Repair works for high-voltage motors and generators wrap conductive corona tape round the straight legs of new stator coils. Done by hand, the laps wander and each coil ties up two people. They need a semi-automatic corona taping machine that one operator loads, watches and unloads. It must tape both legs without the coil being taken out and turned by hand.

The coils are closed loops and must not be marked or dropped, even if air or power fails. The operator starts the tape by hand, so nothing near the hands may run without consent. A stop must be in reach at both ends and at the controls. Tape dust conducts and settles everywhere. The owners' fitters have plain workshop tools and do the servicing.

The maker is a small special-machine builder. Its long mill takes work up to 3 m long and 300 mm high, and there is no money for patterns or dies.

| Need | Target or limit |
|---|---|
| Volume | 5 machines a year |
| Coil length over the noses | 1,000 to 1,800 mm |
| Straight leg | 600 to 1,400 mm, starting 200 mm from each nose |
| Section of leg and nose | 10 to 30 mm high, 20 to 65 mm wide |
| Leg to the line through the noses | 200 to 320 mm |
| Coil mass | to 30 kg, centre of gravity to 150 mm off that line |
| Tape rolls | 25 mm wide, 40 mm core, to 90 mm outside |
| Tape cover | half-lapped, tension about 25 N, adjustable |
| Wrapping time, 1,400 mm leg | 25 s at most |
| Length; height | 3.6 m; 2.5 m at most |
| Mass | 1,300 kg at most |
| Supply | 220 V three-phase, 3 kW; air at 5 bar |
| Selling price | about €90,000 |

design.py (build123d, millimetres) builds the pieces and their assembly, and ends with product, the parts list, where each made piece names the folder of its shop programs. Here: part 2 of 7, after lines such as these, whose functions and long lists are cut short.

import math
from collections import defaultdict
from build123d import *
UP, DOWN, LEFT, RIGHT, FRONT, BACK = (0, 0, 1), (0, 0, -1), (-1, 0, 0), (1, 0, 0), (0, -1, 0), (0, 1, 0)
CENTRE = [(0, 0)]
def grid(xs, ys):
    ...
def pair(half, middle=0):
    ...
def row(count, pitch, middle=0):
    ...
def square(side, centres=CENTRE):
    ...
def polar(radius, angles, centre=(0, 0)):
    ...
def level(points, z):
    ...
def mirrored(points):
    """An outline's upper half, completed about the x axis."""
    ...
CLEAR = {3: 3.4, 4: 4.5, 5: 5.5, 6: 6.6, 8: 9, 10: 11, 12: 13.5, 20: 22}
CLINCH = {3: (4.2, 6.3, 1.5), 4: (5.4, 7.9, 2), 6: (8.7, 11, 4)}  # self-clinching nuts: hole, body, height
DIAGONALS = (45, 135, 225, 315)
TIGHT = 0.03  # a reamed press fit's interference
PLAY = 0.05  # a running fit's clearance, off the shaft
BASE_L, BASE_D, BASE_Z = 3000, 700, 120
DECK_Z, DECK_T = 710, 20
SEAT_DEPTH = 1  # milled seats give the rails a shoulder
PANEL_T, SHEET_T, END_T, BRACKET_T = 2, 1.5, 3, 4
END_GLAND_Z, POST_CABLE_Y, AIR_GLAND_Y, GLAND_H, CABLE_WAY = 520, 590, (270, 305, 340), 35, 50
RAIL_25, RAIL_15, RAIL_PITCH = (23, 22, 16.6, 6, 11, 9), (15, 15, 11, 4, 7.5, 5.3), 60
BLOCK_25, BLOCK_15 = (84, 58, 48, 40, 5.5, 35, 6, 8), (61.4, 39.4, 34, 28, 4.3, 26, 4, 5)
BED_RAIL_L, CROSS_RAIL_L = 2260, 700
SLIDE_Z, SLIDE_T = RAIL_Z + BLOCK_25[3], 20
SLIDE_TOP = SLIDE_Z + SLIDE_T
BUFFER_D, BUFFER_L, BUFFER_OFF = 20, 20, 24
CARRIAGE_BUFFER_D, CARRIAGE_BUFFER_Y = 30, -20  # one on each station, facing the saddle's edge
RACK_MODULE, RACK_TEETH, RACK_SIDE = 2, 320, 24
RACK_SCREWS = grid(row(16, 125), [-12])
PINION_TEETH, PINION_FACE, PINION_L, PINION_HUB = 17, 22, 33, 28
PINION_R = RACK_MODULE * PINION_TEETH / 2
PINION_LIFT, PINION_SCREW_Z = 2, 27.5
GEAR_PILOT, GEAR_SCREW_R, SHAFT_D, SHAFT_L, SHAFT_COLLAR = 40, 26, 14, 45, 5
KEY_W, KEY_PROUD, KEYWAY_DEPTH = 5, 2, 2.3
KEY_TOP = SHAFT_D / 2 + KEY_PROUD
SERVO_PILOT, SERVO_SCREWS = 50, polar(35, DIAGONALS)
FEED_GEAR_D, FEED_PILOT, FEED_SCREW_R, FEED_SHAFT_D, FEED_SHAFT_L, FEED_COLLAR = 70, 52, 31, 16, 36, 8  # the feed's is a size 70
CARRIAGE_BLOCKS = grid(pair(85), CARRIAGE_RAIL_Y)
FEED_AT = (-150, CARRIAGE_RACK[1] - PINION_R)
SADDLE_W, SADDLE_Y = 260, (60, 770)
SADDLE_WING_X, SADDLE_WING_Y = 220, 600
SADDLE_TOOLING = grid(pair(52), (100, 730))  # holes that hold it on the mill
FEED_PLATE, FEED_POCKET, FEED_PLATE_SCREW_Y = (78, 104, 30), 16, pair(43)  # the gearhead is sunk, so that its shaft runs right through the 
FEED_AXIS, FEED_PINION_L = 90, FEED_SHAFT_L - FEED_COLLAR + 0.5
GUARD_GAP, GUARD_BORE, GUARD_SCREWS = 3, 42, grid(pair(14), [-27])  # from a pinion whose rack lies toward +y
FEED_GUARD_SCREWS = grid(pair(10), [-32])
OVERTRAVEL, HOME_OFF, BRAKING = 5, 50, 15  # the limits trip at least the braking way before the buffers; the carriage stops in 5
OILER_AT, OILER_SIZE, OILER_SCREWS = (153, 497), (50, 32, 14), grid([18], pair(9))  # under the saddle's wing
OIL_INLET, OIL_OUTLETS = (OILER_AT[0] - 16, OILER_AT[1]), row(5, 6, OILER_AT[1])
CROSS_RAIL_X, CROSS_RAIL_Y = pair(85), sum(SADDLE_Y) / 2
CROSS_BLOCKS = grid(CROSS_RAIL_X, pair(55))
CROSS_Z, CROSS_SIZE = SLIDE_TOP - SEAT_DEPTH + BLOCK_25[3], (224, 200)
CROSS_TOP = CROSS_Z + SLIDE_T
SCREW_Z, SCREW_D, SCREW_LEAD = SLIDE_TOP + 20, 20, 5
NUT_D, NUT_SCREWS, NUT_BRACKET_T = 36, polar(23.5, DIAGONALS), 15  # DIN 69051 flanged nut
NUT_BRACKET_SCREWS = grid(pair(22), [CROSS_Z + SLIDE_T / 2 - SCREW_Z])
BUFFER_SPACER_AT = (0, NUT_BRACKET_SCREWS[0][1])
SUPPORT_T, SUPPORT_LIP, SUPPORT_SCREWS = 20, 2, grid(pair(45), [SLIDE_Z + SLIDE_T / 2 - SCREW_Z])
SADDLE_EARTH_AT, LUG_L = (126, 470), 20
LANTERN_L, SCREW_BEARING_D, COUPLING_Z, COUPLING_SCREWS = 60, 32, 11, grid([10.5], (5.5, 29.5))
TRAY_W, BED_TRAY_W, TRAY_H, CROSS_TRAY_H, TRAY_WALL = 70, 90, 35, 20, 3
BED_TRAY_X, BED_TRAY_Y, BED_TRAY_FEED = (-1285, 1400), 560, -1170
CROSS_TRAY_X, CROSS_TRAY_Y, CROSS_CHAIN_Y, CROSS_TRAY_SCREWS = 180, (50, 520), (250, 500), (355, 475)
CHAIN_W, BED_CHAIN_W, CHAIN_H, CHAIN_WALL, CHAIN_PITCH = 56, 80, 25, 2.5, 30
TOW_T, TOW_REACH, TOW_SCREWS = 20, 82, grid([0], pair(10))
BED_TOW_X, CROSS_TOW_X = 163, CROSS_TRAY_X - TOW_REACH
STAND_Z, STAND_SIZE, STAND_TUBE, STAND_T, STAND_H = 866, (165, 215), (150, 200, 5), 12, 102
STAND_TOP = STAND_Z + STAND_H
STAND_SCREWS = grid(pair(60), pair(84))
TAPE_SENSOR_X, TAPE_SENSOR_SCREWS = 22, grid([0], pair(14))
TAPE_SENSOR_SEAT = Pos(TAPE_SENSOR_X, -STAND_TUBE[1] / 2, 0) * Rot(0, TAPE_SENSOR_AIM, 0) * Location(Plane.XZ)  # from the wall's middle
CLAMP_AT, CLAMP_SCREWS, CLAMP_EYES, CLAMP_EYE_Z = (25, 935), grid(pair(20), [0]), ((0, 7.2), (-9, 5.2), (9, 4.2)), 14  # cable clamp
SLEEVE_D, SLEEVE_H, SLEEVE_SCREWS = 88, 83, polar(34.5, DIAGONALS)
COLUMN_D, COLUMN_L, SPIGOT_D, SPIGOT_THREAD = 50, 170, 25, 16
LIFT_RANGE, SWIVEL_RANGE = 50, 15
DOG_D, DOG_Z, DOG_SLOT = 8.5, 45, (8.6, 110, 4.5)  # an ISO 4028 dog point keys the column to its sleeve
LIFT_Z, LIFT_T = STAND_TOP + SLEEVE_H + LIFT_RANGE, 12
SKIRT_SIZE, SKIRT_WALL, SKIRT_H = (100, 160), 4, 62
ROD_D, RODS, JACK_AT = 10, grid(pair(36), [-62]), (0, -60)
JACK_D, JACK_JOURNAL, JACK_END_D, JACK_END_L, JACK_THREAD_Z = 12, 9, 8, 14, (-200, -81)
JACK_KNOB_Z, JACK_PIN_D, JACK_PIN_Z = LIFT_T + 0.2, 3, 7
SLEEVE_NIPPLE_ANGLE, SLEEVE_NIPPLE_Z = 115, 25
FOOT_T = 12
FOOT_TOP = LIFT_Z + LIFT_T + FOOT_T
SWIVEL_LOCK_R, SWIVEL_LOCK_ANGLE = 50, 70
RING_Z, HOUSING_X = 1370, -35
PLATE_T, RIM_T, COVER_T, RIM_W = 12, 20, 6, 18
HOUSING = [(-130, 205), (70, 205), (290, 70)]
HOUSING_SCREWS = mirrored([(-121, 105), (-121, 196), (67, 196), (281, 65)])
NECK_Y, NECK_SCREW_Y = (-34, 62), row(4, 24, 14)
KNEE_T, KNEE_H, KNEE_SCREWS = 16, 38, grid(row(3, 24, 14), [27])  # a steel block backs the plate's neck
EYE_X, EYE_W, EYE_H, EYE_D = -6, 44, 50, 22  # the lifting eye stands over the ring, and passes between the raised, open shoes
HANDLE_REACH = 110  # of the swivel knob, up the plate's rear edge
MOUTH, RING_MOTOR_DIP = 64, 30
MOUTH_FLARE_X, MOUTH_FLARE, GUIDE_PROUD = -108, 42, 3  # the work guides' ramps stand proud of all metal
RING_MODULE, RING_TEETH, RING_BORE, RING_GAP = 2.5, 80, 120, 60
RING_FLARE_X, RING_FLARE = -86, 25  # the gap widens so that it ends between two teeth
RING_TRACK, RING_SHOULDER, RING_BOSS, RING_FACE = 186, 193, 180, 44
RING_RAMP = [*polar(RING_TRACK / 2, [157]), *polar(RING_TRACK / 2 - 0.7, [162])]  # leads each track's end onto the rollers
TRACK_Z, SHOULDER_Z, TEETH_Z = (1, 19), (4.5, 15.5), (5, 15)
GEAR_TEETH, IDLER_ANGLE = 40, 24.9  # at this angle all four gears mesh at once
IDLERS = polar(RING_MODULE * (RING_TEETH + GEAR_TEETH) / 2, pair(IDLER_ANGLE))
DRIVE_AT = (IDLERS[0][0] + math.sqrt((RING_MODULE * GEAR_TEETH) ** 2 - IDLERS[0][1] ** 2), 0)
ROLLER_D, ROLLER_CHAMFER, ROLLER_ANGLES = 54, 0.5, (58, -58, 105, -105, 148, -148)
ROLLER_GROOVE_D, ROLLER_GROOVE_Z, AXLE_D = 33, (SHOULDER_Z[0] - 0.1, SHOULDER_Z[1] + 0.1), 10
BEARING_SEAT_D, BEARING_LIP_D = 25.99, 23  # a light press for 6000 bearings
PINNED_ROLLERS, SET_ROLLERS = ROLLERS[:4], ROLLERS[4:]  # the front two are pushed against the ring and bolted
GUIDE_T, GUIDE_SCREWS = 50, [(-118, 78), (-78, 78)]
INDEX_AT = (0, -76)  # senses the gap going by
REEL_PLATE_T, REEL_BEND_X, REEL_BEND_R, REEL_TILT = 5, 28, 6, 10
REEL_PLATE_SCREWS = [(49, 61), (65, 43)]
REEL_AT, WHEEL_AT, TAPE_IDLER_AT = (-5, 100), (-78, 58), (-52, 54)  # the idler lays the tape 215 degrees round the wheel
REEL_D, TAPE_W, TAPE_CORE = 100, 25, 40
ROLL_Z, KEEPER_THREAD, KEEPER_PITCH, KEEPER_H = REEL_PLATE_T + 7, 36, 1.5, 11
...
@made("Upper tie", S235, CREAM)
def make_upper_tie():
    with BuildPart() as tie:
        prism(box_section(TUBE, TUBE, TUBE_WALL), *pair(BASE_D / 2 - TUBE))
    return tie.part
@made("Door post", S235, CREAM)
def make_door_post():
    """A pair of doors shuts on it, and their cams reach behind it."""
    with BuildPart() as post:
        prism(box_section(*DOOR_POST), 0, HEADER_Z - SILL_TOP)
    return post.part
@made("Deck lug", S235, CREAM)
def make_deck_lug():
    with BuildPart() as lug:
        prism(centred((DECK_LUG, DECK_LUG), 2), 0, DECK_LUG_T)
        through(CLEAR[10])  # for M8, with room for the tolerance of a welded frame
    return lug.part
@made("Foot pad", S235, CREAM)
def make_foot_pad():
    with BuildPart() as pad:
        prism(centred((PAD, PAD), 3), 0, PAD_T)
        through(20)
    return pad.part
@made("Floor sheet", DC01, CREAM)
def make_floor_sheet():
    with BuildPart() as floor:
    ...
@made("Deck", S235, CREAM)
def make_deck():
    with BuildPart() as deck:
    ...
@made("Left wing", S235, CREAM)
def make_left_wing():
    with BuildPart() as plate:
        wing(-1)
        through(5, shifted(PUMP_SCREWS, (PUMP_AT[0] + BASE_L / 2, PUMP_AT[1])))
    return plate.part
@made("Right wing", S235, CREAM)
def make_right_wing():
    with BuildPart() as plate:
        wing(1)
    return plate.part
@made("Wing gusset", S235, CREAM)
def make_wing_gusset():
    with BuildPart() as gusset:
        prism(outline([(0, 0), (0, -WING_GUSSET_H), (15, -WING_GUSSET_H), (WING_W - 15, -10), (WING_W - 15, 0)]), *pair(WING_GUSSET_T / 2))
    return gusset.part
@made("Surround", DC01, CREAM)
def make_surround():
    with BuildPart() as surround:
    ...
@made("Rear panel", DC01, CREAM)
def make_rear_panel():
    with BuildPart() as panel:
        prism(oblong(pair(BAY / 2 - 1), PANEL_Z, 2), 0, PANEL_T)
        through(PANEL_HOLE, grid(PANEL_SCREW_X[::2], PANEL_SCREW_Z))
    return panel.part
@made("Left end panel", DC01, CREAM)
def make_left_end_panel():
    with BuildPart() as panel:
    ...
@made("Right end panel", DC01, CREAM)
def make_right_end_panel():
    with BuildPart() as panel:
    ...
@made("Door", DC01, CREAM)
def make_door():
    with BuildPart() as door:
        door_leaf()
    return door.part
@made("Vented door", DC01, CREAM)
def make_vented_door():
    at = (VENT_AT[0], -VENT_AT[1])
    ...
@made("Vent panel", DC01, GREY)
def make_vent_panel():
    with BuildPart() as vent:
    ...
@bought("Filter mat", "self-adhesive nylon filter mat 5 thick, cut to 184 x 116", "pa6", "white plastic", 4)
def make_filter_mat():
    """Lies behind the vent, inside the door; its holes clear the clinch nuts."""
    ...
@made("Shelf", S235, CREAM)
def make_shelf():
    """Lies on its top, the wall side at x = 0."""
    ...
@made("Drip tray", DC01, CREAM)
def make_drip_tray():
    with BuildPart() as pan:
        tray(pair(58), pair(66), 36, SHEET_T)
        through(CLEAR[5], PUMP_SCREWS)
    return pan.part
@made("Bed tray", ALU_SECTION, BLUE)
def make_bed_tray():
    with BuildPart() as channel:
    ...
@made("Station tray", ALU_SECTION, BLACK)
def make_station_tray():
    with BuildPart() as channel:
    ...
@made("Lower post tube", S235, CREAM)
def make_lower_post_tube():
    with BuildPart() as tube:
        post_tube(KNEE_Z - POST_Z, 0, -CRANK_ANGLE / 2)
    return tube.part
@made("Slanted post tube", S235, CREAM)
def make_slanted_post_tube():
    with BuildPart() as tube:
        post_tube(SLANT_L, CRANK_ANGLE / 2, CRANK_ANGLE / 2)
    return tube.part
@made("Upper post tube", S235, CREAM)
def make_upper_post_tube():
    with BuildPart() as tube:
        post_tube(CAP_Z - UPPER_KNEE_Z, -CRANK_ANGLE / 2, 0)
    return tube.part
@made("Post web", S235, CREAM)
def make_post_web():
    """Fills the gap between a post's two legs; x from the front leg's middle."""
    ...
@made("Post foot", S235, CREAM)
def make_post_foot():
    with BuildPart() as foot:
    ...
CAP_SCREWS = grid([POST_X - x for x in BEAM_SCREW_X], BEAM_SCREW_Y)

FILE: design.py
@made("Post cap", S235, CREAM)
def make_post_cap():
    with BuildPart() as cap:
        prism(outline([(-46, -56), (145, -56), (145, 56), (46, 110), (46, LEG_PITCH + 56), (-46, LEG_PITCH + 56)], 3), *pair(POST_CAP_T / 2))
        through(CLEAR[8], CAP_SCREWS)
        through(CABLE_WAY, [(0, LEG_PITCH)])
    return cap.part


@made("Beam", S235, CREAM)
def make_beam():
    with BuildPart() as beam:
        prism(box_section(BEAM_W, BEAM_H, BEAM_WALL), *pair(BASE_L / 2 - 10), Plane.YZ)
        drilled(CLEAR[8], BEAM_WALL, [(side * x, y, -BEAM_H / 2) for side in (-1, 1) for x, y in grid(BEAM_SCREW_X, BEAM_SCREW_Y)], DOWN)
        drilled(4, BEAM_WALL, [(at + x, -BEAM_W / 2, 0) for at in pair(NAME_PLATE_X) for x in NAME_PLATE_SCREW_X], FRONT)
    return beam.part


@made("Beam pad", S235, CREAM)
def make_beam_pad():
    """Welded into the beam's end, where it gives the post's screws their thread."""
    with BuildPart() as pad:
        prism(centred((BEAM_PAD, BEAM_PAD), 3), 0, BEAM_PAD_T)
        through(8, square(BEAM_SCREW_PITCH))
    return pad.part


@made("Beam end", S235, CREAM)
def make_beam_end():
    with BuildPart() as end:
        prism(centred((BEAM_W, BEAM_H), 1.5 * BEAM_WALL), 0, BEAM_WALL)
    return end.part


@made("Beam strip", S235, CREAM)
def make_beam_strip():
    """Stitch-welded along both edges; the beam is straightened under the press before the seat is milled."""
    with BuildPart() as strip:
        prism(centred((BASE_L - 20, BEAM_W), 2), 0, STRIP_T)
        prism(centred((BED_RAIL_L + 14, RAIL_15[0] + 1), 6.5, (0, BEAM_RAIL_Y - BEAM_Y + 0.5)), STRIP_T - SEAT_DEPTH, STRIP_T, mode=Mode.SUBTRACT)
        through(4, grid(rail_holes(BED_RAIL_L), [BEAM_RAIL_Y - BEAM_Y]))
        through(6, shifted(RACK_SCREWS, (BEAM_RACK[0], BEAM_RACK[1] - BEAM_Y)))
        through(6, [p for x, y in BEAM_STOPS for p in shifted(BEAM_STOP_SCREWS, (x, y - BEAM_Y))])
    return strip.part


@made("Beam stop", S235, BLACKENED)
def make_beam_stop():
    with BuildPart() as stop:
        prism(centred(BEAM_STOP), 0, BEAM_STOP[2])
        through(CLEAR[6], BEAM_STOP_SCREWS)
    return stop.part


@made("Tray lug", S235, CREAM)
def make_tray_lug():
    with BuildPart() as lug:
        prism(oblong(pair(20), (10, LUG_REACH + 25), 2), 0, LUG_T)
        through(5, [(0, LUG_REACH)])
    return lug.part


@made("Beam tray", ALU_SECTION, CREAM)
def make_beam_tray():
    with BuildPart() as channel:
        prism(channel_section(TRAY_W, TRAY_H, TRAY_WALL), *pair(BEAM_TRAY_L / 2), Plane.YZ)
        through(CLEAR[5], grid(LUG_X, [0]))
        through(CLINCH[4][0], BEAM_CHAIN_SCREWS)
    return channel.part


@made("Name plate", ALU_SHEET, "#2a1d1a paint")
def make_name_plate():
    with BuildPart() as plate:
        prism(centred(NAME_PLATE, 2), 0, PANEL_T)
        through(CLEAR[4], grid(NAME_PLATE_SCREW_X, [0]))
    return plate.part


# ---------------------------------------------------------------- overhead units

@made("Rack pinion", C45, BLACKENED)
def make_rack_pinion():
    with BuildPart() as pinion:
        prism(gear_outline(RACK_MODULE, PINION_TEETH), 0, PINION_FACE)
        disc(PINION_HUB, PINION_FACE, PINION_L)
        through(SHAFT_D)
        lead_in(pinion, SHAFT_D, [PINION_L])
        keyed_bore(0, PINION_L)
        drilled(5, 8, [(PINION_HUB / 2, 0, PINION_SCREW_Z)], RIGHT)
    return pinion.part


@made("Feed pinion", C45, BLACKENED)
def make_feed_pinion():
    """An end screw draws it against the shaft's collar."""
    with BuildPart() as pinion:
        prism(gear_outline(RACK_MODULE, PINION_TEETH), 0, FEED_PINION_L)
        through(FEED_SHAFT_D)
        lead_in(pinion, FEED_SHAFT_D, [FEED_PINION_L])
        keyed_bore(0, FEED_PINION_L, FEED_SHAFT_D)
    return pinion.part


def gearhead_seat(at, z, way, turn=0):
    """Pilot bore and screws of a size 60 gearhead; the heads sink into the face at z."""
    through(GEAR_PILOT, [at])
    sunk(5, polar(GEAR_SCREW_R, [turn + a for a in DIAGONALS], at), z, way)


GUARD_MOUTH_Y = PINION_R - RACK_MODULE - 2  # 2 short of the rack's teeth
FEED_GUARD_H, TRAVERSE_GUARD_H = SLIDE_TOP - FEED_PLATE[2] - DECK_Z - GUARD_GAP, TROLLEY_Z - BEAM_TOP - GUARD_GAP


def pinion_guard(height, screws):
    """Hangs round a pinion, open toward the rack."""
    prism(oblong(pair(28), (screws[0][1] - 7, GUARD_MOUTH_Y), 2), -height, 0)
    through(GUARD_BORE)
    sunk(4, screws, -height, DOWN)
    block(pair(GUARD_BORE / 2), (0, PINION_R), (-height, 0), Mode.SUBTRACT)


@made("Feed guard", ALU, BLACK)
def make_feed_guard():
    with BuildPart() as guard:
        pinion_guard(FEED_GUARD_H, FEED_GUARD_SCREWS)
    return guard.part


@made("Traverse guard", ALU, BLACK)
def make_traverse_guard():
    with BuildPart() as guard:
        pinion_guard(TRAVERSE_GUARD_H, GUARD_SCREWS)
    return guard.part


def tow_arm(lane):
    """A cranked strip from a trolley's underside, at y = 0, down and back to its chain."""
    half, top, foot, reach = TOW_ARM_W / 2, -2 * BRACKET_T, BRACKET_T - TOW_ARM_DROP, BEAM_Y + LUG_REACH + lane - TOW_ARM_AT[1]
    prism(oblong(pair(half), (foot, top)), 0, BRACKET_T)
    flange((half, top), (-half, top), BRACKET_T, 29)
    with BuildPart(mode=Mode.PRIVATE) as toe:
        flange((-half, foot), (half, foot), BRACKET_T, reach + BEAM_CHAIN_W / 2 - BRACKET_T)
    add(Pos(0, 0, BRACKET_T) * Rot(0, 180, 0) * toe.part)
    drilled(CLEAR[5], BRACKET_T, [(x, 0, -y) for x, y in TOW_ARM_SCREWS], BACK)
    drilled(4, BRACKET_T, [(0, -TOW_ARM_DROP, y - reach) for _, y in chain_screws(BEAM_CHAIN_W)], BACK)


@made("Left tow arm", S235, BLACK)
def make_left_tow_arm():
    with BuildPart() as arm:
        tow_arm(BEAM_CHAIN_LANES[0])
    return arm.part


@made("Right tow arm", S235, BLACK)
def make_right_tow_arm():
    with BuildPart() as arm:
        tow_arm(BEAM_CHAIN_LANES[1])
    return arm.part


@made("Trolley plate", ALU, BLACK)
def make_trolley_plate():
    left, right = TROLLEY_X
    with BuildPart() as plate:
        prism(outline([(-85, 668), (right, 668), (right, 760), (0, 842), (left, 842), (left, 696), (-85, 696)], 5), 0, TROLLEY_T)
        gearhead_seat(TRAVERSE_AT, 0, DOWN)
        sunk(4, square(BLOCK_15[5], TROLLEY_BLOCKS), TROLLEY_T)
        through(8, [p for at in BOOM_CLAMPS for p in shifted(BOOM_CLAMP_SCREWS, at)])
        through(5, [*shifted(VALVE_SCREWS, TROLLEY_VALVE_AT), *shifted(TOW_ARM_SCREWS, TOW_ARM_AT)])
        through(4, shifted(GUARD_SCREWS, TRAVERSE_AT, -1))
        for x, way in zip(TROLLEY_X, (LEFT, RIGHT)):  # buffers
            tapped(6, 11, [(x, BEAM_STOP_Y, TROLLEY_T / 2)], way)
    return plate.part


@made("Lift boom", ALU, BLACK)
def make_lift_boom():
    with BuildPart() as boom:
        block(pair(BOOM[0] / 2), BOOM_Y, (0, BOOM[1]))
        tapped(8, 18, level(grid([0], BOOM_SCREW_Y), BOOM[1]))
        tapped(6, 14, [(0, BOOM_STOP_Y, BOOM[1])])
    return boom.part


@made("Boom clamp", ALU, BLACK)
def make_boom_clamp():
    """Its legs end short of the trolley, so that the two screws squeeze the boom."""
    half, outer = BOOM[0] / 2 + 0.3, BOOM_CLAMP_SCREWS[1][0] + 8
    with BuildPart() as clamp:
        prism(oblong(pair(outer), (1, BOOM_CLAMP_H), 2), *pair(BOOM_CLAMP_T / 2))
        block(pair(half), (0, BOOM[1]), pair(BOOM_CLAMP_T / 2), Mode.SUBTRACT)
        drilled(CLEAR[8], BOOM_CLAMP_H, [(x, BOOM_CLAMP_H, 0) for x, _ in BOOM_CLAMP_SCREWS], BACK)
    return clamp.part


@made("Lift mount", ALU, BRIGHT)
def make_lift_mount():
    """Its tail meets the front clamp when the boom is pushed right back."""
    (inner, half), tail = pair(BOOM[0] / 2, BOOM_X), BOOM_CLAMP_Y[0] - BOOM_CLAMP_T / 2 - SHOES_AT[1] - SHOES_SETTING[1]
    with BuildPart() as mount:
        prism(outline([(-half, -28), (half, -28), (half, tail), (inner, tail), (inner - 20, BOOM_Y[0]), (-half, 28)], 3), 0, LIFT_MOUNT_T)
        through(CLEAR[8], grid([BOOM_X], BOOM_SCREW_Y))
        through(LIFT_PILOT, [(LIFT_CYLINDER_X, 0)])
        through(CLEAR[6], square(LIFT_CYLINDER_PITCH, [(LIFT_CYLINDER_X, 0)]))
        through(GUIDE_BUSH_D, [(LIFT_GUIDE_X, 0)])
        lead_in(mount, GUIDE_BUSH_D, [LIFT_MOUNT_T])
    return mount.part


@made("Lift guide rod", "hardened shaft steel", "ground steel")
def make_lift_guide_rod():
    with BuildPart() as rod:
        disc(GUIDE_ROD_D, 0, LIFT_STROKE + 90)
    return rod.part


@made("Shoe block", ALU, BRIGHT, threads=threads(10, SHOE_BLOCK_H, [(LIFT_CYLINDER_X, 0, SHOE_BLOCK_H)], pitch=1.25))
def make_shoe_block():
    with BuildPart() as holder:
        prism(oblong(SHOE_BLOCK_X, pair(GRIPPER[1] / 2)), 0, SHOE_BLOCK_H)
        through(10, [(LIFT_CYLINDER_X, 0)])
        through(GUIDE_ROD_D + TIGHT, [(LIFT_GUIDE_X, 0)])
        drilled(5, 10, [(SHOE_BLOCK_X[0], 0, z) for z in GUIDE_ROD_SCREW_Z], LEFT)
        for way in (FRONT, BACK):
            tapped(5, 14, [(x, way[1] * GRIPPER[1] / 2, SHOE_PLATE_SCREW_Z[0]) for x in SHOE_PLATE_SCREW_X], way)
    return holder.part


@made("Shoe plate", ALU, BRIGHT)
def make_shoe_plate():
    with BuildPart() as plate:
        prism(oblong(pair(SHOE_BLOCK_X[1]), (-38, 28), 2), *pair(SHOE_PLATE_T / 2))
        through(CLEAR[5], grid(SHOE_PLATE_SCREW_X, SHOE_PLATE_SCREW_Z))
    return plate.part


@made("Support shoe", "acetal (POM)", "#b9bab4 plastic")
def make_support_shoe():
    """A gripper's finger: three close on a leg 16 to 72 wide, and their toes reach under it and carry it."""
    face, back, end, ledge = SHOE_FACE, SHOE_FACE + 16, GRIPPER_JAW[1], 8 - SHOE_H
    toe = [(face - 10, -SHOE_H), (face - 10, ledge - 4), (face - 5, ledge), (face, ledge)]
    with BuildPart() as shoe:
        prism(outline([(face, 0), (end, 0), (end, -SHOE_FOOT), (back, -SHOE_FOOT), (back, -SHOE_H), *toe], 1), *pair(SHOE_T / 2))
        drilled(CLEAR[4], SHOE_FOOT, [(y, 0, 0) for y in SHOE_SCREW_Y], BACK)
    return shoe.part


# ---------------------------------------------------------------- carriage and cross slide

@made("Saddle", ALU, BLACK)
def make_saddle():
    """Its edges and rail seats are milled in one set-up, and square the ball screw to the rails."""
    half, (front, rear), edge = SADDLE_W / 2, SADDLE_Y, FEED_AT[0] + FEED_PLATE[0] / 2
    with BuildPart() as saddle:
        prism(outline([(-half, front), (SADDLE_WING_X, front), (SADDLE_WING_X, SADDLE_WING_Y), (half, SADDLE_WING_Y), (half, rear), (-half, rear)], 10), 0, SLIDE_T)
        prism(oblong((-SADDLE_W, edge), pair(FEED_PLATE[1] / 2 + 7, FEED_AT[1]), 7), 0, SLIDE_T, mode=Mode.SUBTRACT)
        prism(oblong(pair(34), (80, 600), 6), 0, SLIDE_T, mode=Mode.SUBTRACT)  # the ball nut runs in this window
        for x in CROSS_RAIL_X:
            block(pair((RAIL_25[0] + 1) / 2, x + 0.5), SADDLE_Y, (SLIDE_T - SEAT_DEPTH, SLIDE_T), Mode.SUBTRACT)
        sunk(6, square(BLOCK_25[5], CARRIAGE_BLOCKS), SLIDE_T)
        tapped(8, 14, [(edge, FEED_AT[1] + y, SLIDE_T / 2) for y in FEED_PLATE_SCREW_Y], LEFT)
        through(6, [*grid(CROSS_RAIL_X, rail_holes(CROSS_RAIL_L, CROSS_RAIL_Y)), SADDLE_EARTH_AT])
        through(5, [*grid([CROSS_TRAY_X], CROSS_TRAY_SCREWS), *shifted(TOW_SCREWS, (BED_TOW_X, BED_TRAY_Y)), *shifted(LIMIT_DOG_SCREWS, LIMIT_DOG_AT)])
        through(4, shifted(OILER_SCREWS, OILER_AT))
        through(CLEAR[6], [*SADDLE_TOOLING, OIL_INLET])
        for y, way in zip(SADDLE_Y, (FRONT, BACK)):
            tapped(8, 18, [(x, y, SLIDE_T / 2) for x, _ in SUPPORT_SCREWS], way)
    return saddle.part


@made("Limit dog", S235, BLACKENED)
def make_limit_dog():
    """Reaches under the right station's sensor, wherever that station is set."""
    with BuildPart() as dog:
        prism(oblong((-70, STATION_NOSE + BUFFER_L + BRAKING - STATION_LIMIT_AT[0]), pair(10), 3), 0, LIMIT_DOG_T)
        through(CLEAR[5], LIMIT_DOG_SCREWS)
    return dog.part


@made("Feed plate", ALU, BLACK)
def make_feed_plate():
    """Lifts off with the feed drive; the room round its two screws sets the pinion's mesh."""
    length, _, top = FEED_PLATE
    with BuildPart() as plate:
        prism(centred(FEED_PLATE), 0, top)
        through(GUARD_BORE)
        drilled(FEED_PILOT, FEED_POCKET + 6, level(CENTRE, top))
        drilled(FEED_GEAR_D + 1, FEED_POCKET, level(CENTRE, top))
        sunk(5, polar(FEED_SCREW_R, DIAGONALS), 0, DOWN)
        tapped(4, 10, level(FEED_GUARD_SCREWS, 0), DOWN)
        drilled(CLEAR[8], length, [(-length / 2, y, top - SLIDE_T / 2) for y in FEED_PLATE_SCREW_Y], LEFT)
    return plate.part


@made("Screw support", ALU, BLACK)
def make_screw_support():
    """Holds the ball screw's bearings; its wings keep the guide blocks on their rails."""
    with BuildPart() as support:
        prism(outline([(-100, -40), (100, -40), (100, 2), (50, 2), (32, 32), (-32, 32), (-50, 2), (-100, 2)], 4), 0, SUPPORT_T)
        through(27)
        drilled(SCREW_BEARING_D, SUPPORT_T - SUPPORT_LIP, level(CENTRE, SUPPORT_T))
        lead_in(support, SCREW_BEARING_D, [SUPPORT_T])
        through(CLEAR[8], SUPPORT_SCREWS)
        through(5, SERVO_SCREWS)
    return support.part


@made("Motor lantern", ALU, BLACK)
def make_motor_lantern():
    with BuildPart() as lantern:
        prism(centred((60, 60)), 0, LANTERN_L)
        through(27)
        drilled(SERVO_PILOT, LANTERN_L - 3, level(CENTRE, LANTERN_L))
        lead_in(lantern, SERVO_PILOT, [LANTERN_L])
        through(CLEAR[5], SERVO_SCREWS)
        drilled(9, 12, [(x, 30, COUPLING_Z + z) for x, z in COUPLING_SCREWS], BACK)  # a key reaches the coupling's clamp screws
    return lantern.part


@made("Nut bracket", S235, BLACKENED)
def make_nut_bracket():
    with BuildPart() as bracket:
        prism(oblong(pair(31), (-30, CROSS_TOP - SCREW_Z), 2), 0, NUT_BRACKET_T)
        through(NUT_D)
        lead_in(bracket, NUT_D, [NUT_BRACKET_T])
        through(6, [*NUT_SCREWS, BUFFER_SPACER_AT])
        through(CLEAR[6], NUT_BRACKET_SCREWS)
    return bracket.part


@made("Cross plate", ALU, BLACK)
def make_cross_plate():
    with BuildPart() as plate:
        prism(centred(CROSS_SIZE, 5), 0, SLIDE_T)
        sunk(6, square(BLOCK_25[5], CROSS_BLOCKS), SLIDE_T)
        through(8, STAND_SCREWS)
        through(5, shifted(TOW_SCREWS, (CROSS_TOW_X, 0)))
        tapped(6, 17, [(x, -CROSS_SIZE[1] / 2, SLIDE_T / 2) for x, _ in NUT_BRACKET_SCREWS], FRONT)
        tapped(6, 12, [(0, CROSS_SIZE[1] / 2, SLIDE_T / 2)], BACK)
    return plate.part


@made("Cross tray", ALU_SECTION, BLUE)
def make_cross_tray():
    with BuildPart() as channel:
        prism(channel_section(TRAY_W, CROSS_TRAY_H, TRAY_WALL), *CROSS_TRAY_Y, Plane.YZ)
        through(CLEAR[5], grid(CROSS_TRAY_SCREWS, [0]))
    return channel.part


@made("Tow plate", ALU, BLACK)
def make_tow_plate():
    """Takes a chain's moving end, lengthwise or across."""
    with BuildPart() as plate:
        prism(oblong((-10, TOW_REACH + 30), pair(CHAIN_W / 2), 3), 0, TOW_T)
        through(CLEAR[5], TOW_SCREWS)
        through(5, polar(20, (0, 90, 180, 270), (TOW_REACH, 0)))
    return plate.part


# ---------------------------------------------------------------- head stand

@made("Stand pillar", C45, BLACKENED)
def make_stand_pillar():
    with BuildPart() as pillar:
        disc(28, 0, STAND_Z - CROSS_TOP)
        lead_in(pillar, 28, [STAND_Z - CROSS_TOP])
        through(CLEAR[8])
    return pillar.part


@made("Stand bottom", S235, BLUE)
def make_stand_bottom():
    with BuildPart() as plate:
        prism(centred(STAND_SIZE, 4), 0, STAND_T)
        through(CLEAR[8], STAND_SCREWS)
        through(20, [*RODS, JACK_AT])
        through(70)
    return plate.part


@made("Stand wall", S235, BLUE)
def make_stand_wall():
    with BuildPart() as wall:
        prism(box_section(*STAND_TUBE), *pair(STAND_H / 2 - STAND_T))
        drilled(25, STAND_TUBE[2], [(-42, -STAND_TUBE[1] / 2, 0)], FRONT)
        drilled(4, STAND_TUBE[2], [(TAPE_SENSOR_SEAT * Pos(*screw)).position for screw in TAPE_SENSOR_SCREWS], FRONT)
        drilled(4, STAND_TUBE[2], [(CLAMP_AT[0] + x, STAND_TUBE[1] / 2, CLAMP_AT[1] - STAND_Z - STAND_H / 2) for x, _ in CLAMP_SCREWS], BACK)
    return wall.part


@made("Stand top", S235, BLUE)
def make_stand_top():
    with BuildPart() as plate:
        prism(centred(STAND_SIZE, 4), 0, STAND_T)
        through(15, STAND_SCREWS)  # the driver's way to the screws below
        through(COLUMN_D + 2)
        through(8, SLEEVE_SCREWS)
        through(ROD_D + 1, RODS)
        through(JACK_D, [JACK_AT])
    return plate.part


SLEEVE_NIPPLE_AT, SLEEVE_NIPPLE_WAY = [(*polar(r, [SLEEVE_NIPPLE_ANGLE])[0], z) for r, z in ((SLEEVE_D / 2, SLEEVE_NIPPLE_Z), (1, 0))]

@made("Column sleeve", "cast iron", BLACK, threads=threads(12, (SLEEVE_D - COLUMN_D) / 2, [(0, SLEEVE_D / 2, DOG_Z)], BACK))
def make_column_sleeve():
    with BuildPart() as sleeve:
        disc(SLEEVE_D, 0, SLEEVE_H)
        through(COLUMN_D)
        lead_in(sleeve, COLUMN_D, [SLEEVE_H], 1)
        lead_in(sleeve, SLEEVE_D, [SLEEVE_H])
        sunk(8, SLEEVE_SCREWS, SLEEVE_H)
        drilled(12, SLEEVE_D / 2, [(0, SLEEVE_D / 2, DOG_Z)], BACK)
        drilled(6, SLEEVE_D / 2, [SLEEVE_NIPPLE_AT], SLEEVE_NIPPLE_WAY)
    return sleeve.part


SPIGOT_L, DOG_SLOT_Z = LIFT_T + FOOT_T + 0.2, STAND_TOP + DOG_Z - LIFT_Z


@made("Head column", C45, "chrome")
def make_head_column():
    with BuildPart() as column:
        disc(COLUMN_D - PLAY, -COLUMN_L, 0)
        disc(SPIGOT_D + 0.05, 0, LIFT_T - 0.5)  # pressed into the lift plate
        disc(SPIGOT_D - PLAY, LIFT_T - 0.5, SPIGOT_L)  # the foot swivels here
        lead_in(column, COLUMN_D - PLAY, [-COLUMN_L], 1)
        lead_in(column, SPIGOT_D - PLAY, [SPIGOT_L])
        tapped(8, SPIGOT_THREAD, level(CENTRE, SPIGOT_L))
        prism(centred(DOG_SLOT, 4, (0, DOG_SLOT_Z)), -COLUMN_D / 2, DOG_SLOT[2] - COLUMN_D / 2, Plane.XZ, Mode.SUBTRACT)
    return column.part


SWIVEL_LOCK_AT = polar(SWIVEL_LOCK_R, [SWIVEL_LOCK_ANGLE])[0]


@made("Lift plate", S235, CREAM)
def make_lift_plate():
    with BuildPart() as plate:
        prism(centred(SKIRT_SIZE, 6), 0, LIFT_T)
        through(SPIGOT_D)
        through(CLEAR[6], RODS)
        through(JACK_JOURNAL + 0.6, [JACK_AT])
        through(8, [SWIVEL_LOCK_AT])
    return plate.part


@made("Lift skirt", S235, CREAM)
def make_lift_skirt():
    with BuildPart() as skirt:
        prism(box_section(*SKIRT_SIZE, SKIRT_WALL), -SKIRT_H, 0)
    return skirt.part


ROD_L = LIFT_Z - (STAND_TOP - STAND_T) + LIFT_RANGE


@made("Stop rod", "stainless steel 303", "stainless steel")
def make_stop_rod():
    """A washer on its lower end ends the lift's upward travel."""
    with BuildPart() as rod:
        disc(ROD_D, -ROD_L, 0)
        tapped(6, 11, level(CENTRE, 0))
        tapped(6, 11, level(CENTRE, -ROD_L), DOWN)
    return rod.part


@made("Jack screw", "stainless steel 303", "stainless steel",
      threads=threads(JACK_D, JACK_THREAD_Z[1] - JACK_THREAD_Z[0], level(CENTRE, JACK_THREAD_Z[1]), male=True))
def make_jack_screw():
    """The lift plate rests on its shoulder; a star knob is pinned to its top."""
    with BuildPart() as jack:
        disc(JACK_D, JACK_THREAD_Z[0], 0)
        disc(JACK_JOURNAL - PLAY, 0, JACK_KNOB_Z)
        disc(JACK_END_D - 0.02, JACK_KNOB_Z, JACK_KNOB_Z + JACK_END_L)
        lead_in(jack, JACK_D, [JACK_THREAD_Z[0]], 1.2)
        lead_in(jack, JACK_END_D - 0.02, [JACK_KNOB_Z + JACK_END_L])
        drilled(JACK_PIN_D, JACK_END_D, [(JACK_END_D / 2, 0, JACK_KNOB_Z + JACK_PIN_Z)], RIGHT)
    return jack.part


pieces["Stand top"]["threads"] = threads(JACK_D, STAND_T, level([JACK_AT], STAND_T))
NECK_SCREWS = grid((HOUSING_X - PLATE_T / 2, HOUSING_X + KNEE_T / 2), NECK_SCREW_Y)


@made("Head foot", S235, BLACKENED)
def make_head_foot():
    with BuildPart() as foot:
        prism(oblong(pair(50), (-35, 68), 5), 0, FOOT_T)
        with BuildSketch():
            SlotArc(Edge.make_three_point_arc(*polar(SWIVEL_LOCK_R, row(3, SWIVEL_RANGE, SWIVEL_LOCK_ANGLE))), 9)
        extrude(amount=FOOT_T, mode=Mode.SUBTRACT)
        through(SPIGOT_D)
        sunk(6, NECK_SCREWS, 0, DOWN)
    return foot.part


@made("Head knee", S235, BLACKENED)
def make_head_knee():
    with BuildPart() as knee:
        block((0, KNEE_T), NECK_Y, (0, KNEE_H))
        tapped(6, 17, level(grid([KNEE_T / 2], NECK_SCREW_Y), 0), DOWN)
        drilled(8, KNEE_T, [(0, y, z) for y, z in KNEE_SCREWS], LEFT)
    return knee.part


# ---------------------------------------------------------------- ring head

def mouth(bore, z0, z1, width=MOUTH, flare_x=MOUTH_FLARE_X, flare=MOUTH_FLARE):
    lip = (flare_x, width / 2)
    disc(bore, z0, z1, mode=Mode.SUBTRACT)
    block((-150, 0), pair(width / 2), (z0, z1), Mode.SUBTRACT)
    prism(outline(mirrored([lip, *polar(40, [180 - flare], lip)])), z0, z1, mode=Mode.SUBTRACT)


NECK = [(y, FOOT_TOP - RING_Z) for y in reversed(NECK_Y)]
REAR_CORNER, REAR_END = mirrored(HOUSING[1:])[:1:-1]
REAR_EDGE = math.degrees(math.atan2(REAR_END[1] - REAR_CORNER[1], REAR_END[0] - REAR_CORNER[0]))
SWIVEL_KNOB_AT, SWIVEL_KNOB_WAY = (*polar(HANDLE_REACH, [REAR_EDGE], REAR_CORNER)[0], -PLATE_T / 2), (*polar(1, [REAR_EDGE - 90])[0], 0)
RIM_NIPPLE_AT = (HOUSING[2][0], 0, RIM_T / 2)


@made("Housing plate", ALU, BRIGHT, threads=threads(12, PLATE_T, level([INDEX_AT], 0), pitch=1))
def make_housing_plate():
    (front, top), neck, (near, far) = HOUSING[0], FOOT_TOP - RING_Z, pair(EYE_W / 2, EYE_X)
    lug = [(near, top), (near, top + EYE_H), (far, top + EYE_H), (far, top)]
    with BuildPart() as plate:
        prism(outline([(front, top), *lug, *mirrored(HOUSING[1:]), *NECK, (-75, -top), (front, -top)], 6), -PLATE_T, 0)
        mouth(RING_BORE + 4, -PLATE_T, 0)
        through(EYE_D, [(EYE_X, top + EYE_H - EYE_W / 2)])
        through(AXLE_D - TIGHT, [*PINNED_ROLLERS, *IDLERS])
        through(CLEAR[10], SET_ROLLERS)
        through(6, [*HOUSING_SCREWS, *mirrored(GUIDE_SCREWS)])
        through(12, [INDEX_AT])
        gearhead_seat(DRIVE_AT, 0, UP, RING_MOTOR_DIP)
        through(CLEAR[8], shifted(KNEE_SCREWS, (0, neck)))
        tapped(6, 17, [(y, neck, -PLATE_T / 2) for y in NECK_SCREW_Y], FRONT)
        tapped(6, 14, [SWIVEL_KNOB_AT], SWIVEL_KNOB_WAY)
    return plate.part


@made("Housing rim", ALU, BRIGHT)
def make_housing_rim():
    with BuildPart() as rim:
        prism(outline(mirrored(HOUSING), 6), 0, RIM_T)
        with BuildSketch():
            add(outline(mirrored(HOUSING), RIM_W + 10))
            offset(amount=-RIM_W)
        extrude(amount=RIM_T, mode=Mode.SUBTRACT)
        block((-150, 0), pair(92), (0, RIM_T), Mode.SUBTRACT)
        through(CLEAR[6], HOUSING_SCREWS)
        drilled(6, RIM_W + 1, [RIM_NIPPLE_AT], RIGHT)  # grease goes onto the drive gear, and from there to idlers, ring and rollers
    return rim.part


@made("Housing cover", ALU, BRIGHT)
def make_housing_cover():
    with BuildPart() as cover:
        prism(outline(mirrored(HOUSING), 6), 0, COVER_T)
        mouth(RING_BOSS + 4, 0, COVER_T)
        through(AXLE_D + 2 * PLAY, [*PINNED_ROLLERS, *IDLERS])
        through(CLEAR[10], SET_ROLLERS)
        through(CLEAR[6], HOUSING_SCREWS)
        through(32, [DRIVE_AT])
    return cover.part


@made("Ring gear", CRMO, BLACKENED)
def make_ring_gear():
    """Runs on two tracks; two smooth shoulders beside the teeth take the thrust."""
    ramp = [*RING_RAMP, *[(1.1 * x, 1.1 * y) for x, y in reversed(RING_RAMP)]]
    with BuildPart() as ring:
        disc(RING_TRACK, *TRACK_Z)
        for side in (-1, 1):
            prism(outline([(x, side * y) for x, y in ramp]), *TRACK_Z, mode=Mode.SUBTRACT)
        disc(RING_SHOULDER, *SHOULDER_Z)
        prism(gear_outline(RING_MODULE, RING_TEETH), *TEETH_Z)
        disc(RING_BOSS, TRACK_Z[1], RING_FACE)
        mouth(RING_BORE, 0, RING_FACE, RING_GAP, RING_FLARE_X, RING_FLARE)
        tapped(6, 12, level([*REEL_PLATE_SCREWS, *shifted(REEL_PLATE_SCREWS, (0, 0), -1)], RING_FACE))
    return ring.part


def bearing_pair_seat(part, floor, top):
    """For two 6000 bearings, which stop on a lip."""
    through(BEARING_LIP_D)
    disc(BEARING_SEAT_D, floor, top, mode=Mode.SUBTRACT)
    lead_in(part, BEARING_SEAT_D, [top])


@made("Idler gear", C45, BLACKENED)
def make_idler_gear():
    with BuildPart() as gear:
        prism(gear_outline(RING_MODULE, GEAR_TEETH), *TEETH_Z)
        disc(40, *TRACK_Z)
        bearing_pair_seat(gear, 2, TRACK_Z[1])
    return gear.part


DRIVE_HUB_Z = (5 - PLATE_T, SHAFT_L - PLATE_T + 0.5)


@made("Drive gear", C45, BLACKENED)
def make_drive_gear():
    with BuildPart() as gear:
        prism(gear_outline(RING_MODULE, GEAR_TEETH), *TEETH_Z)
        disc(PINION_HUB, *DRIVE_HUB_Z)
        through(SHAFT_D)
        lead_in(gear, SHAFT_D, [DRIVE_HUB_Z[0]])
        keyed_bore(*DRIVE_HUB_Z)
    return gear.part


@made("Guide roller", CRMO, "ground steel")
def make_guide_roller():
    """Bears on the ring's two tracks; the groove's flanks guide its shoulders."""
    with BuildPart() as roller:
        disc(ROLLER_D, TRACK_Z[0], ROLLER_GROOVE_Z[0])
        disc(ROLLER_D, ROLLER_GROOVE_Z[1], TRACK_Z[1])
        disc(ROLLER_GROOVE_D, *TRACK_Z)
        lead_in(roller, ROLLER_D, ROLLER_GROOVE_Z, ROLLER_CHAMFER)
        bearing_pair_seat(roller, 2, TRACK_Z[1])
    return roller.part


@made("Work guide", "phenolic laminate", "#b9792b plastic")
def make_work_guide():
    lip = (MOUTH_FLARE_X, MOUTH / 2 - GUIDE_PROUD)
    nose = polar(36, [180 - MOUTH_FLARE], lip)[0]
    with BuildPart() as guide:
        prism(outline([nose, lip, (-64, lip[1]), (-64, 92), (nose[0], 92)], 5), *pair(GUIDE_T / 2))
        through(CLEAR[6], GUIDE_SCREWS)
        through(18, SET_ROLLERS[:1])  # a key reaches the roller's bolt
    return guide.part


REEL_BEND = Pos(REEL_BEND_X, 0, REEL_PLATE_T + REEL_BEND_R)
REEL_PLANE = REEL_BEND * Rot(0, REEL_TILT, 0) * REEL_BEND.inverse()


@made("Reel plate", ALU_SHEET, AMBER)
def make_reel_plate():
    """Screwed to the ring, and bent to the tape's helix."""
    a, b = (REEL_BEND_X, 128), (REEL_BEND_X, 56)
    with BuildPart() as plate:
        prism(outline([b, (36, 56), (58, 32), (80, 32), (80, 70), (46, 128), a]), 0, REEL_PLATE_T)
        flange(a, b, REEL_PLATE_T, 5, REEL_TILT, REEL_BEND_R)
        prism(outline([a, (-25, 128), (-95, 85), (-95, 40), (-62, 40), (-30, 56), b]), 0, REEL_PLATE_T, Plane(REEL_PLANE))
        through(CLEAR[6], REEL_PLATE_SCREWS)
        with Locations(REEL_PLANE):
            through(REEL_PIN[0] - TIGHT, [REEL_AT])
            through(TENSION_STUD[0] - TIGHT, [WHEEL_AT])
            through(5, [TAPE_IDLER_AT, DRAG_AT])
    return plate.part


def headed_pin(pin, d, plain, length):
    disc(d + 5, -3, 0)
    disc(d + 0.01, 0, plain)
    disc(d, plain, length)
    lead_in(pin, d, [length], 1)


@made("Reel pin", C45, BLACKENED, threads=threads(10, REEL_PIN[2] - REEL_PIN[1], level(CENTRE, REEL_PIN[2]), male=True))
def make_reel_pin():
    with BuildPart() as pin:
        headed_pin(pin, *REEL_PIN)
    return pin.part


@made("Tension stud", CRMO, BLACKENED, threads=threads(8, TENSION_STUD[2] - TENSION_STUD[1], level(CENTRE, TENSION_STUD[2]), male=True))
def make_tension_stud():
    with BuildPart() as stud:
        headed_pin(stud, *TENSION_STUD)
    return stud.part


KEEPER_Z = ROLL_Z + TAPE_W


@made("Reel hub", ALU, "gold anodised aluminium", threads=threads(KEEPER_THREAD, 9, level(CENTRE, KEEPER_Z + KEEPER_H), male=True, pitch=KEEPER_PITCH))
def make_reel_hub():
    with BuildPart() as hub:
        disc(REEL_D, ROLL_Z - 3, ROLL_Z)
        disc(TAPE_CORE - 0.2, REEL_PLATE_T + 1, KEEPER_Z - 3)
        disc(KEEPER_THREAD, KEEPER_Z - 3, KEEPER_Z + KEEPER_H)
        lead_in(hub, KEEPER_THREAD, [KEEPER_Z + KEEPER_H], 1)
        bearing_pair_seat(hub, REEL_PLATE_T + 2, KEEPER_Z + KEEPER_H)
    return hub.part


@made("Keeper disc", ALU, BRIGHT, threads=threads(KEEPER_THREAD, KEEPER_H, level(CENTRE, KEEPER_H), pitch=KEEPER_PITCH))
def make_keeper_disc():
    with BuildPart() as keeper:
        disc(REEL_D, 0, 3)
        disc(50, 3, KEEPER_H)
        lead_in(keeper, 50, [KEEPER_H], 1)
        through(KEEPER_THREAD)
        through(14, polar(37, range(0, 360, 60)))  # finger holes, which also show the tape that is left
    return keeper.part


@made("Tension wheel", "brass C360", "brass")
def make_tension_wheel():
    with BuildPart() as wheel:
        disc(WHEEL_D, 0, WHEEL_W)
        disc(TYRE_D + 1, 0, WHEEL_FLANGE_T)
        lead_in(wheel, WHEEL_D, [WHEEL_W])
        through(WHEEL_BORE)
    return wheel.part


@made("Wheel tyre", "rubber NBR", "#d8952a plastic")
def make_wheel_tyre():
    with BuildPart() as tyre:
        disc(TYRE_D, 0, TAPE_W)
        through(WHEEL_D)
    return tyre.part


@made("Friction washer", "cork", "cork")
def make_friction_washer():
    with BuildPart() as washer:
        disc(TYRE_D, 0, FRICTION_T)
        through(8.4)
    return washer.part


@made("Tension spring", "spring steel", "steel")
def make_tension_spring():
    with BuildPart() as spring:
        disc(SPRING_D, 0, SPRING_FITTED)
        through(SPRING_D - 2 * SPRING_WIRE)
    return spring.part


@made("Tape idler", "brass C360", "brass")
def make_tape_idler():
    with BuildPart() as idler:
        disc(11, 0, TAPE_IDLER_L - 0.4)
        lead_in(idler, 11, [TAPE_IDLER_L - 0.4])
        through(TAPE_IDLER_BORE)
    return idler.part


# ---------------------------------------------------------------- clamping stations

@made("Station plinth", ALU, BLACK)
def make_station_plinth():
    with BuildPart() as plinth:
        prism(centred(STATION_FOOT), 0, SLIDE_TOP - DECK_Z)
        through(CLEAR[8], STATION_SCREWS)
        reamed(FOOT_DOWEL_D - TIGHT, 16, level(FOOT_DOWELS, SLIDE_TOP - DECK_Z))
        tapped(8, 14, [(STATION_FOOT[0] / 2, CARRIAGE_BUFFER_Y, SLIDE_TOP - DECK_Z - SLIDE_T / 2)], RIGHT)
    return plinth.part


@made("Station slide", S235, BLACK, threads=threads(12, SLIDE_T, level([STATION_LIMIT_AT], SLIDE_T), pitch=1))
def make_station_slide():
    (heel, _), (rear, front), tail = pair(STATION_FOOT[0] / 2), pair(STATION_FOOT[1] / 2), STATION_TOW_AT[0] - 28
    with BuildPart() as slide:
        prism(outline([(heel, front), (100, front), (STATION_NOSE, 76), (STATION_NOSE, rear + 14), (120, rear), (heel + 20, rear), (heel, rear - 8),
                       (tail, rear - 8), (tail, rear + 20), (heel, rear + 40)], 4), 0, SLIDE_T)
        sunk(6, square(BLOCK_25[5], STATION_BLOCKS), SLIDE_T)
        through(8, STATION_SCREWS)
        through(FOOT_DOWEL_D - TIGHT, FOOT_DOWELS)
        through(KNOB_BUSH_D, [KNOB_AT])
        through(12, [STATION_LOCK_AT, STATION_LIMIT_AT])
        through(5, shifted([(y, x) for x, y in TOW_SCREWS], STATION_TOW_AT))
        tapped(8, 14, [(STATION_NOSE, CARRIAGE_BUFFER_Y, SLIDE_T / 2)], RIGHT)
    return slide.part


KNOB_Z = SLIDE_TOP + 3
KNOB_SHAFT_L, KNOB_KEY_L, KNOB_KEY_Z = KNOB_Z - DECK_Z - PINION_LIFT, 22, -39


@made("Setting knob", C45, ZINC)
def make_setting_knob():
    """Winds the right station along its rack."""
    with BuildPart() as knob:
        disc(58, 0, 55)
        disc(SHAFT_D - 0.03, -KNOB_SHAFT_L, 0)
        lead_in(knob, 58, [55], 3)
        lead_in(knob, SHAFT_D - 0.03, [-KNOB_SHAFT_L])
        with BuildSketch(Plane.YZ.offset(KEY_TOP - KEY_W)):
            with Locations((0, KNOB_KEY_Z)):
                SlotOverall(KNOB_KEY_L, KEY_W, rotation=90)
        extrude(amount=KEY_W, mode=Mode.SUBTRACT)
    return knob.part


@made("Column foot", S235, BLACK)
def make_column_foot():
    with BuildPart() as foot:
        prism(centred(STATION_FOOT, 3), 0, STATION_FOOT_T)
        through(CLEAR[8], STATION_SCREWS)
        through(FOOT_DOWEL_D + TIGHT, FOOT_DOWELS)
        through(20, [(-COLUMN_SIZE[0] / 2, 0)])  # vents the column
    return foot.part


@made("Column tube", S235, BLACK)
def make_column_tube():
    with BuildPart() as tube:
        prism(box_section(*COLUMN_SIZE, COLUMN_WALL), 0, COLUMN_TOP - COLUMN_Z)
        drilled(5, COLUMN_WALL, [(-COLUMN_SIZE[0] / 2, y, JUNCTION_Z + z - COLUMN_Z) for y, z in JUNCTION_SCREWS], LEFT)
    return tube.part


@made("Column cap", S235, BLACK)
def make_column_cap():
    with BuildPart() as cap:
        prism(centred(COLUMN_SIZE, 6), 0, COLUMN_CAP_T)
        through(5, VALVE_SCREWS)
    return cap.part


BOX_PLACE = Pos(*BOX_AT) * Rot(90 - BOX_TILT, 0, 0)
BOX_LUG_X = FACE_T - BOX_AT[0]


@made("Column face", S235, BLACK)
def make_column_face():
    """The upright that carries the spindle, about the spindle's axis."""
    lugs = [(BOX_PLACE * Pos(0, y, z)).position for y, z in BOX_LUG_SCREWS]
    half, foot, top = FACE_W / 2, COLUMN_Z - SPINDLE_Z, FACE_TOP - SPINDLE_Z
    with BuildPart() as face:
        prism(outline([(-half, foot), (half, foot), (half, top - 15), (half - 15, top), (15 - half, top), (-half, top - 15)]), 0, FACE_T)
        block(pair(half), (-HOUSING_SIDE / 2 - 2, top), (HOUSING_SEAT_X, FACE_T), Mode.SUBTRACT)
        gearhead_seat((0, 0), HOUSING_SEAT_X, UP)
        through(DOWEL_D - TIGHT, HOUSING_DOWELS)
        through(4, shifted(REGULATOR_SCREWS, (REGULATOR_AT[0], REGULATOR_AT[1] - SPINDLE_Z)))
        through(8, square(HOUSING_PITCH))
        through(5, [(side * p.Y, p.Z - SPINDLE_Z) for side in (-1, 1) for p in lugs])
        through(5, grid(pair(DUCT_Y), [z - SPINDLE_Z for z in DUCT_SCREW_Z]))
    return face.part


@made("Column gusset", S235, BLACK)
def make_column_gusset():
    with BuildPart() as gusset:
        prism(outline([(0, 0), (45, 0), (45, 8), (8, 60), (0, 60)]), *pair(COLUMN_WALL / 2))
    return gusset.part


@made("Hose duct", ALU_SECTION, BLUE)
def make_hose_duct():
    with BuildPart() as duct:
        prism(box_section(DUCT_SIDE, DUCT_SIDE, DUCT_WALL), 0, DUCT_Z[1] - DUCT_Z[0])
        drilled(CLEAR[5], DUCT_WALL, [(-DUCT_SIDE / 2, 0, z - DUCT_Z[0]) for z in DUCT_SCREW_Z], LEFT)
        drilled(11, DUCT_WALL, [(DUCT_SIDE / 2, 0, z - DUCT_Z[0]) for z in DUCT_SCREW_Z], RIGHT)
    return duct.part


def box_bracket(hand):
    """A back plate with a lip under the button box and a lug that reaches back to the column."""
    edge = hand * (BOX_LUG_X - BRACKET_T)
    prism(oblong(sorted((-hand * 40, hand * 48)), (0, 185)), -BRACKET_T, 0)
    prism(oblong(sorted((0, edge)), (35, 110)), -BRACKET_T, 0)
    with BuildPart(mode=Mode.PRIVATE) as lip:
        a, b = sorted((-hand * 40, hand * 48))
        flange((a, 0), (b, 0), BRACKET_T, 48)
        drilled(24, 10, [(0, -2 * BRACKET_T, 30)], FRONT)
    add(Pos(0, 0, -BRACKET_T) * lip.part)
    with BuildPart(mode=Mode.PRIVATE) as lug:
        flange(*[(-edge, 110), (-edge, 35)][::hand], BRACKET_T, 53)
    add(Rot(0, 180, 0) * lug.part)
    prism(oblong((57, 88), (-38, -18), 2), *sorted((hand * BOX_LUG_X, hand * (BOX_LUG_X + BRACKET_T))), Plane.YZ, Mode.SUBTRACT)
    drilled(CLEAR[5], BRACKET_T, [(hand * (BOX_LUG_X + BRACKET_T), y, z) for y, z in BOX_LUG_SCREWS], (hand, 0, 0))
    through(CLEAR[4], BOX_SCREWS)


@made("Left box bracket", S235, CREAM)
def make_left_box_bracket():
    with BuildPart() as bracket:
        box_bracket(1)
    return bracket.part


@made("Right box bracket", S235, CREAM)
def make_right_box_bracket():
    with BuildPart() as bracket:
        box_bracket(-1)
    return bracket.part


@made("Spindle housing", ALU, BLACK)
def make_spindle_housing():
    with BuildPart() as housing:
        prism(centred((HOUSING_SIDE, HOUSING_SIDE)), 0, HOUSING_L)
        through(64)
        drilled(SPINDLE_BEARING_D, 34, level(CENTRE, HOUSING_L))  # two 7207 bearings
        lead_in(housing, SPINDLE_BEARING_D, [HOUSING_L])
        through(CLEAR[8], square(HOUSING_PITCH))
        reamed(DOWEL_D + TIGHT, 10, level(HOUSING_DOWELS, 0), DOWN)
    return housing.part


@made("Bearing cover", ALU, BLACK)
def make_bearing_cover():
    with BuildPart() as cover:
        prism(centred((HOUSING_SIDE, HOUSING_SIDE), 3), 0, BEARING_COVER_T)
        through(NOSE_D + 2)
        through(CLEAR[8], square(HOUSING_PITCH))
    return cover.part


SPINDLE_TAIL_X, SPINDLE_THREAD_X, SPINDLE_SHOULDER_X = 6, (23, 37), HOUSING_SEAT_X + HOUSING_L  # the thread runs out under the outer bearing
SPINDLE_BEARING_X = (SPINDLE_SHOULDER_X - 34, SPINDLE_SHOULDER_X - 17)

SPINDLE_BORE = SHAFT_D + 2 * PLAY  # the gearhead drives through its key alone, and takes no load from the spindle's bearings


@made("Spindle", C45, BLACKENED, threads=threads(SPINDLE_D, SPINDLE_THREAD_X[1] - SPINDLE_THREAD_X[0], level(CENTRE, SPINDLE_THREAD_X[1]), male=True, pitch=SPINDLE_PITCH))
def make_spindle():
    """z from the gearhead's flange; the arm's flat looks toward -y."""
    with BuildPart() as spindle:
        disc(30, SPINDLE_TAIL_X, SPINDLE_THREAD_X[0])
        disc(SPINDLE_D, *SPINDLE_THREAD_X)
        disc(SPINDLE_D + 0.01, SPINDLE_THREAD_X[1], SPINDLE_SHOULDER_X)
        disc(44, SPINDLE_SHOULDER_X, NOSE_X[0])
        disc(NOSE_D, *NOSE_X)
        through(SPINDLE_BORE)
        disc(SPINDLE_RELIEF_D, SHAFT_L + 1, NOSE_X[1], mode=Mode.SUBTRACT)
        lead_in(spindle, SPINDLE_D, [SPINDLE_THREAD_X[0]], 1)
        lead_in(spindle, SPINDLE_BORE, [SPINDLE_TAIL_X])
        keyed_bore(SPINDLE_TAIL_X, SHAFT_L + 1, SPINDLE_BORE)
        block(pair(NOSE_D), (-NOSE_D, ARM_TOP), (ARM_X, NOSE_X[1]), Mode.SUBTRACT)
        tapped(8, 16, [(y, ARM_TOP, x) for x, y in ARM_SCREWS], FRONT)
    return spindle.part


PIVOT_POST_Y = pair((PIVOT_POST_GAP + PIVOT_POST_T) / 2)
PIVOT_POST_SCREWS = grid(PIVOT_POST_SCREW_X, PIVOT_POST_Y)
CHEEK_SLOTS = [[(x, side * ((gap + CHEEK_T) / 2 - end)) for gap, end in zip(CHEEK_GAPS, pair(0.5))] for x, side in grid(CHEEK_SCREW_X, (-1, 1))]


@made("Clamp arm", S235, BLACKENED)
def make_clamp_arm():
    with BuildPart() as arm:
        prism(outline(mirrored([(ARM_X, ARM_W / 2), (CHEEK_X - 26, ARM_W / 2), (CHEEK_X - 3, TIP_W / 2), (TIP_X, TIP_W / 2)]), 3), -ARM_T, 0)
        sunk(8, ARM_SCREWS, -ARM_T, DOWN)
        sunk(6, PIVOT_POST_SCREWS, -ARM_T, DOWN)
        for width, depth in ((CLEAR[8], ARM_T), CHEEK_SINK):
            with BuildSketch(Plane.XY.offset(-ARM_T)):
                for (x, near), far in CHEEK_SLOTS:
                    SlotCenterPoint((x, (near + far[1]) / 2), far, width)
            extrude(amount=depth, mode=Mode.SUBTRACT)
        through(32, [(JAW_CYLINDER_X, 0)])
        sunk(8, square(JAW_CYLINDER_PITCH, [(JAW_CYLINDER_X, 0)]), 0)
        tapped(5, 10, [(x, ARM_W / 2, -ARM_T / 2) for x in STAY_SCREW_X], BACK)
    return arm.part


@made("Pivot post", ALU, BLACK)
def make_pivot_post():
    with BuildPart() as post:
        prism(outline([(186, ARM_TOP), (CHEEK_X - 4, ARM_TOP), (CHEEK_X - 4, 20), (222, 20), (212, 46), (186, 46)], 3), *pair(PIVOT_POST_T / 2))
        through(AXLE_D - TIGHT, [JAW_PIVOT])
        tapped(6, 14, [(x, ARM_TOP, 0) for x in PIVOT_POST_SCREW_X], FRONT)
    return post.part


@made("Jaw cheek", ALU, BRIGHT)
def make_jaw_cheek():
    """Two of them are set against the coil's nose and carry the spindle's torque into it."""
    with BuildPart() as cheek:
        prism(outline([(CHEEK_X, ARM_TOP), (TIP_X, ARM_TOP), (TIP_X, 4), (TIP_X - 7, 11), (TIP_X - 7, CHEEK_TOP), (CHEEK_X, CHEEK_TOP)], 4.5), *pair(CHEEK_T / 2))
        tapped(8, 17, [(x, ARM_TOP, 0) for x in CHEEK_SCREW_X], FRONT)
    return cheek.part


@made("Cheek pad", "rubber NBR", "#e4e0d2 plastic")
def make_cheek_pad():
    """Covers a cheek's inner face, from the top of the arm's pad upward."""
    foot = ARM_TOP + JAW_PAD[2]
    with BuildPart() as pad:
        prism(outline([(CHEEK_X, foot), (TIP_X, foot), (TIP_X, 4), (TIP_X - 7, 11), (TIP_X - 7, CHEEK_TOP), (CHEEK_X, CHEEK_TOP)], 4.5), *pair(CHEEK_PAD_T / 2))
    return pad.part


@made("Jaw lever", S235, ZINC)
def make_jaw_lever():
    """About its pivot, as it lies when shut."""
    tail = 180 - JAW_SWING / 2
    with BuildPart() as lever:
        with BuildSketch():
            SlotCenterPoint((38, 0), (76, 0), 22)
            SlotCenterPoint((JAW_PAD_X, JAW_LUG_AT[1] / 2), JAW_LUG_AT, 13)
            SlotCenterPoint(*polar(30, [tail]), *polar(60, [tail]), 28)
        extrude(amount=JAW_T / 2, both=True)
        through(JAW_BUSH_D)
        through(CLEVIS_PIN_D, [(-JAW_TAIL, JAW_STROKE / 2)])
        through(DOWEL_D + 2 * PLAY, [JAW_LUG_AT])
    return lever.part
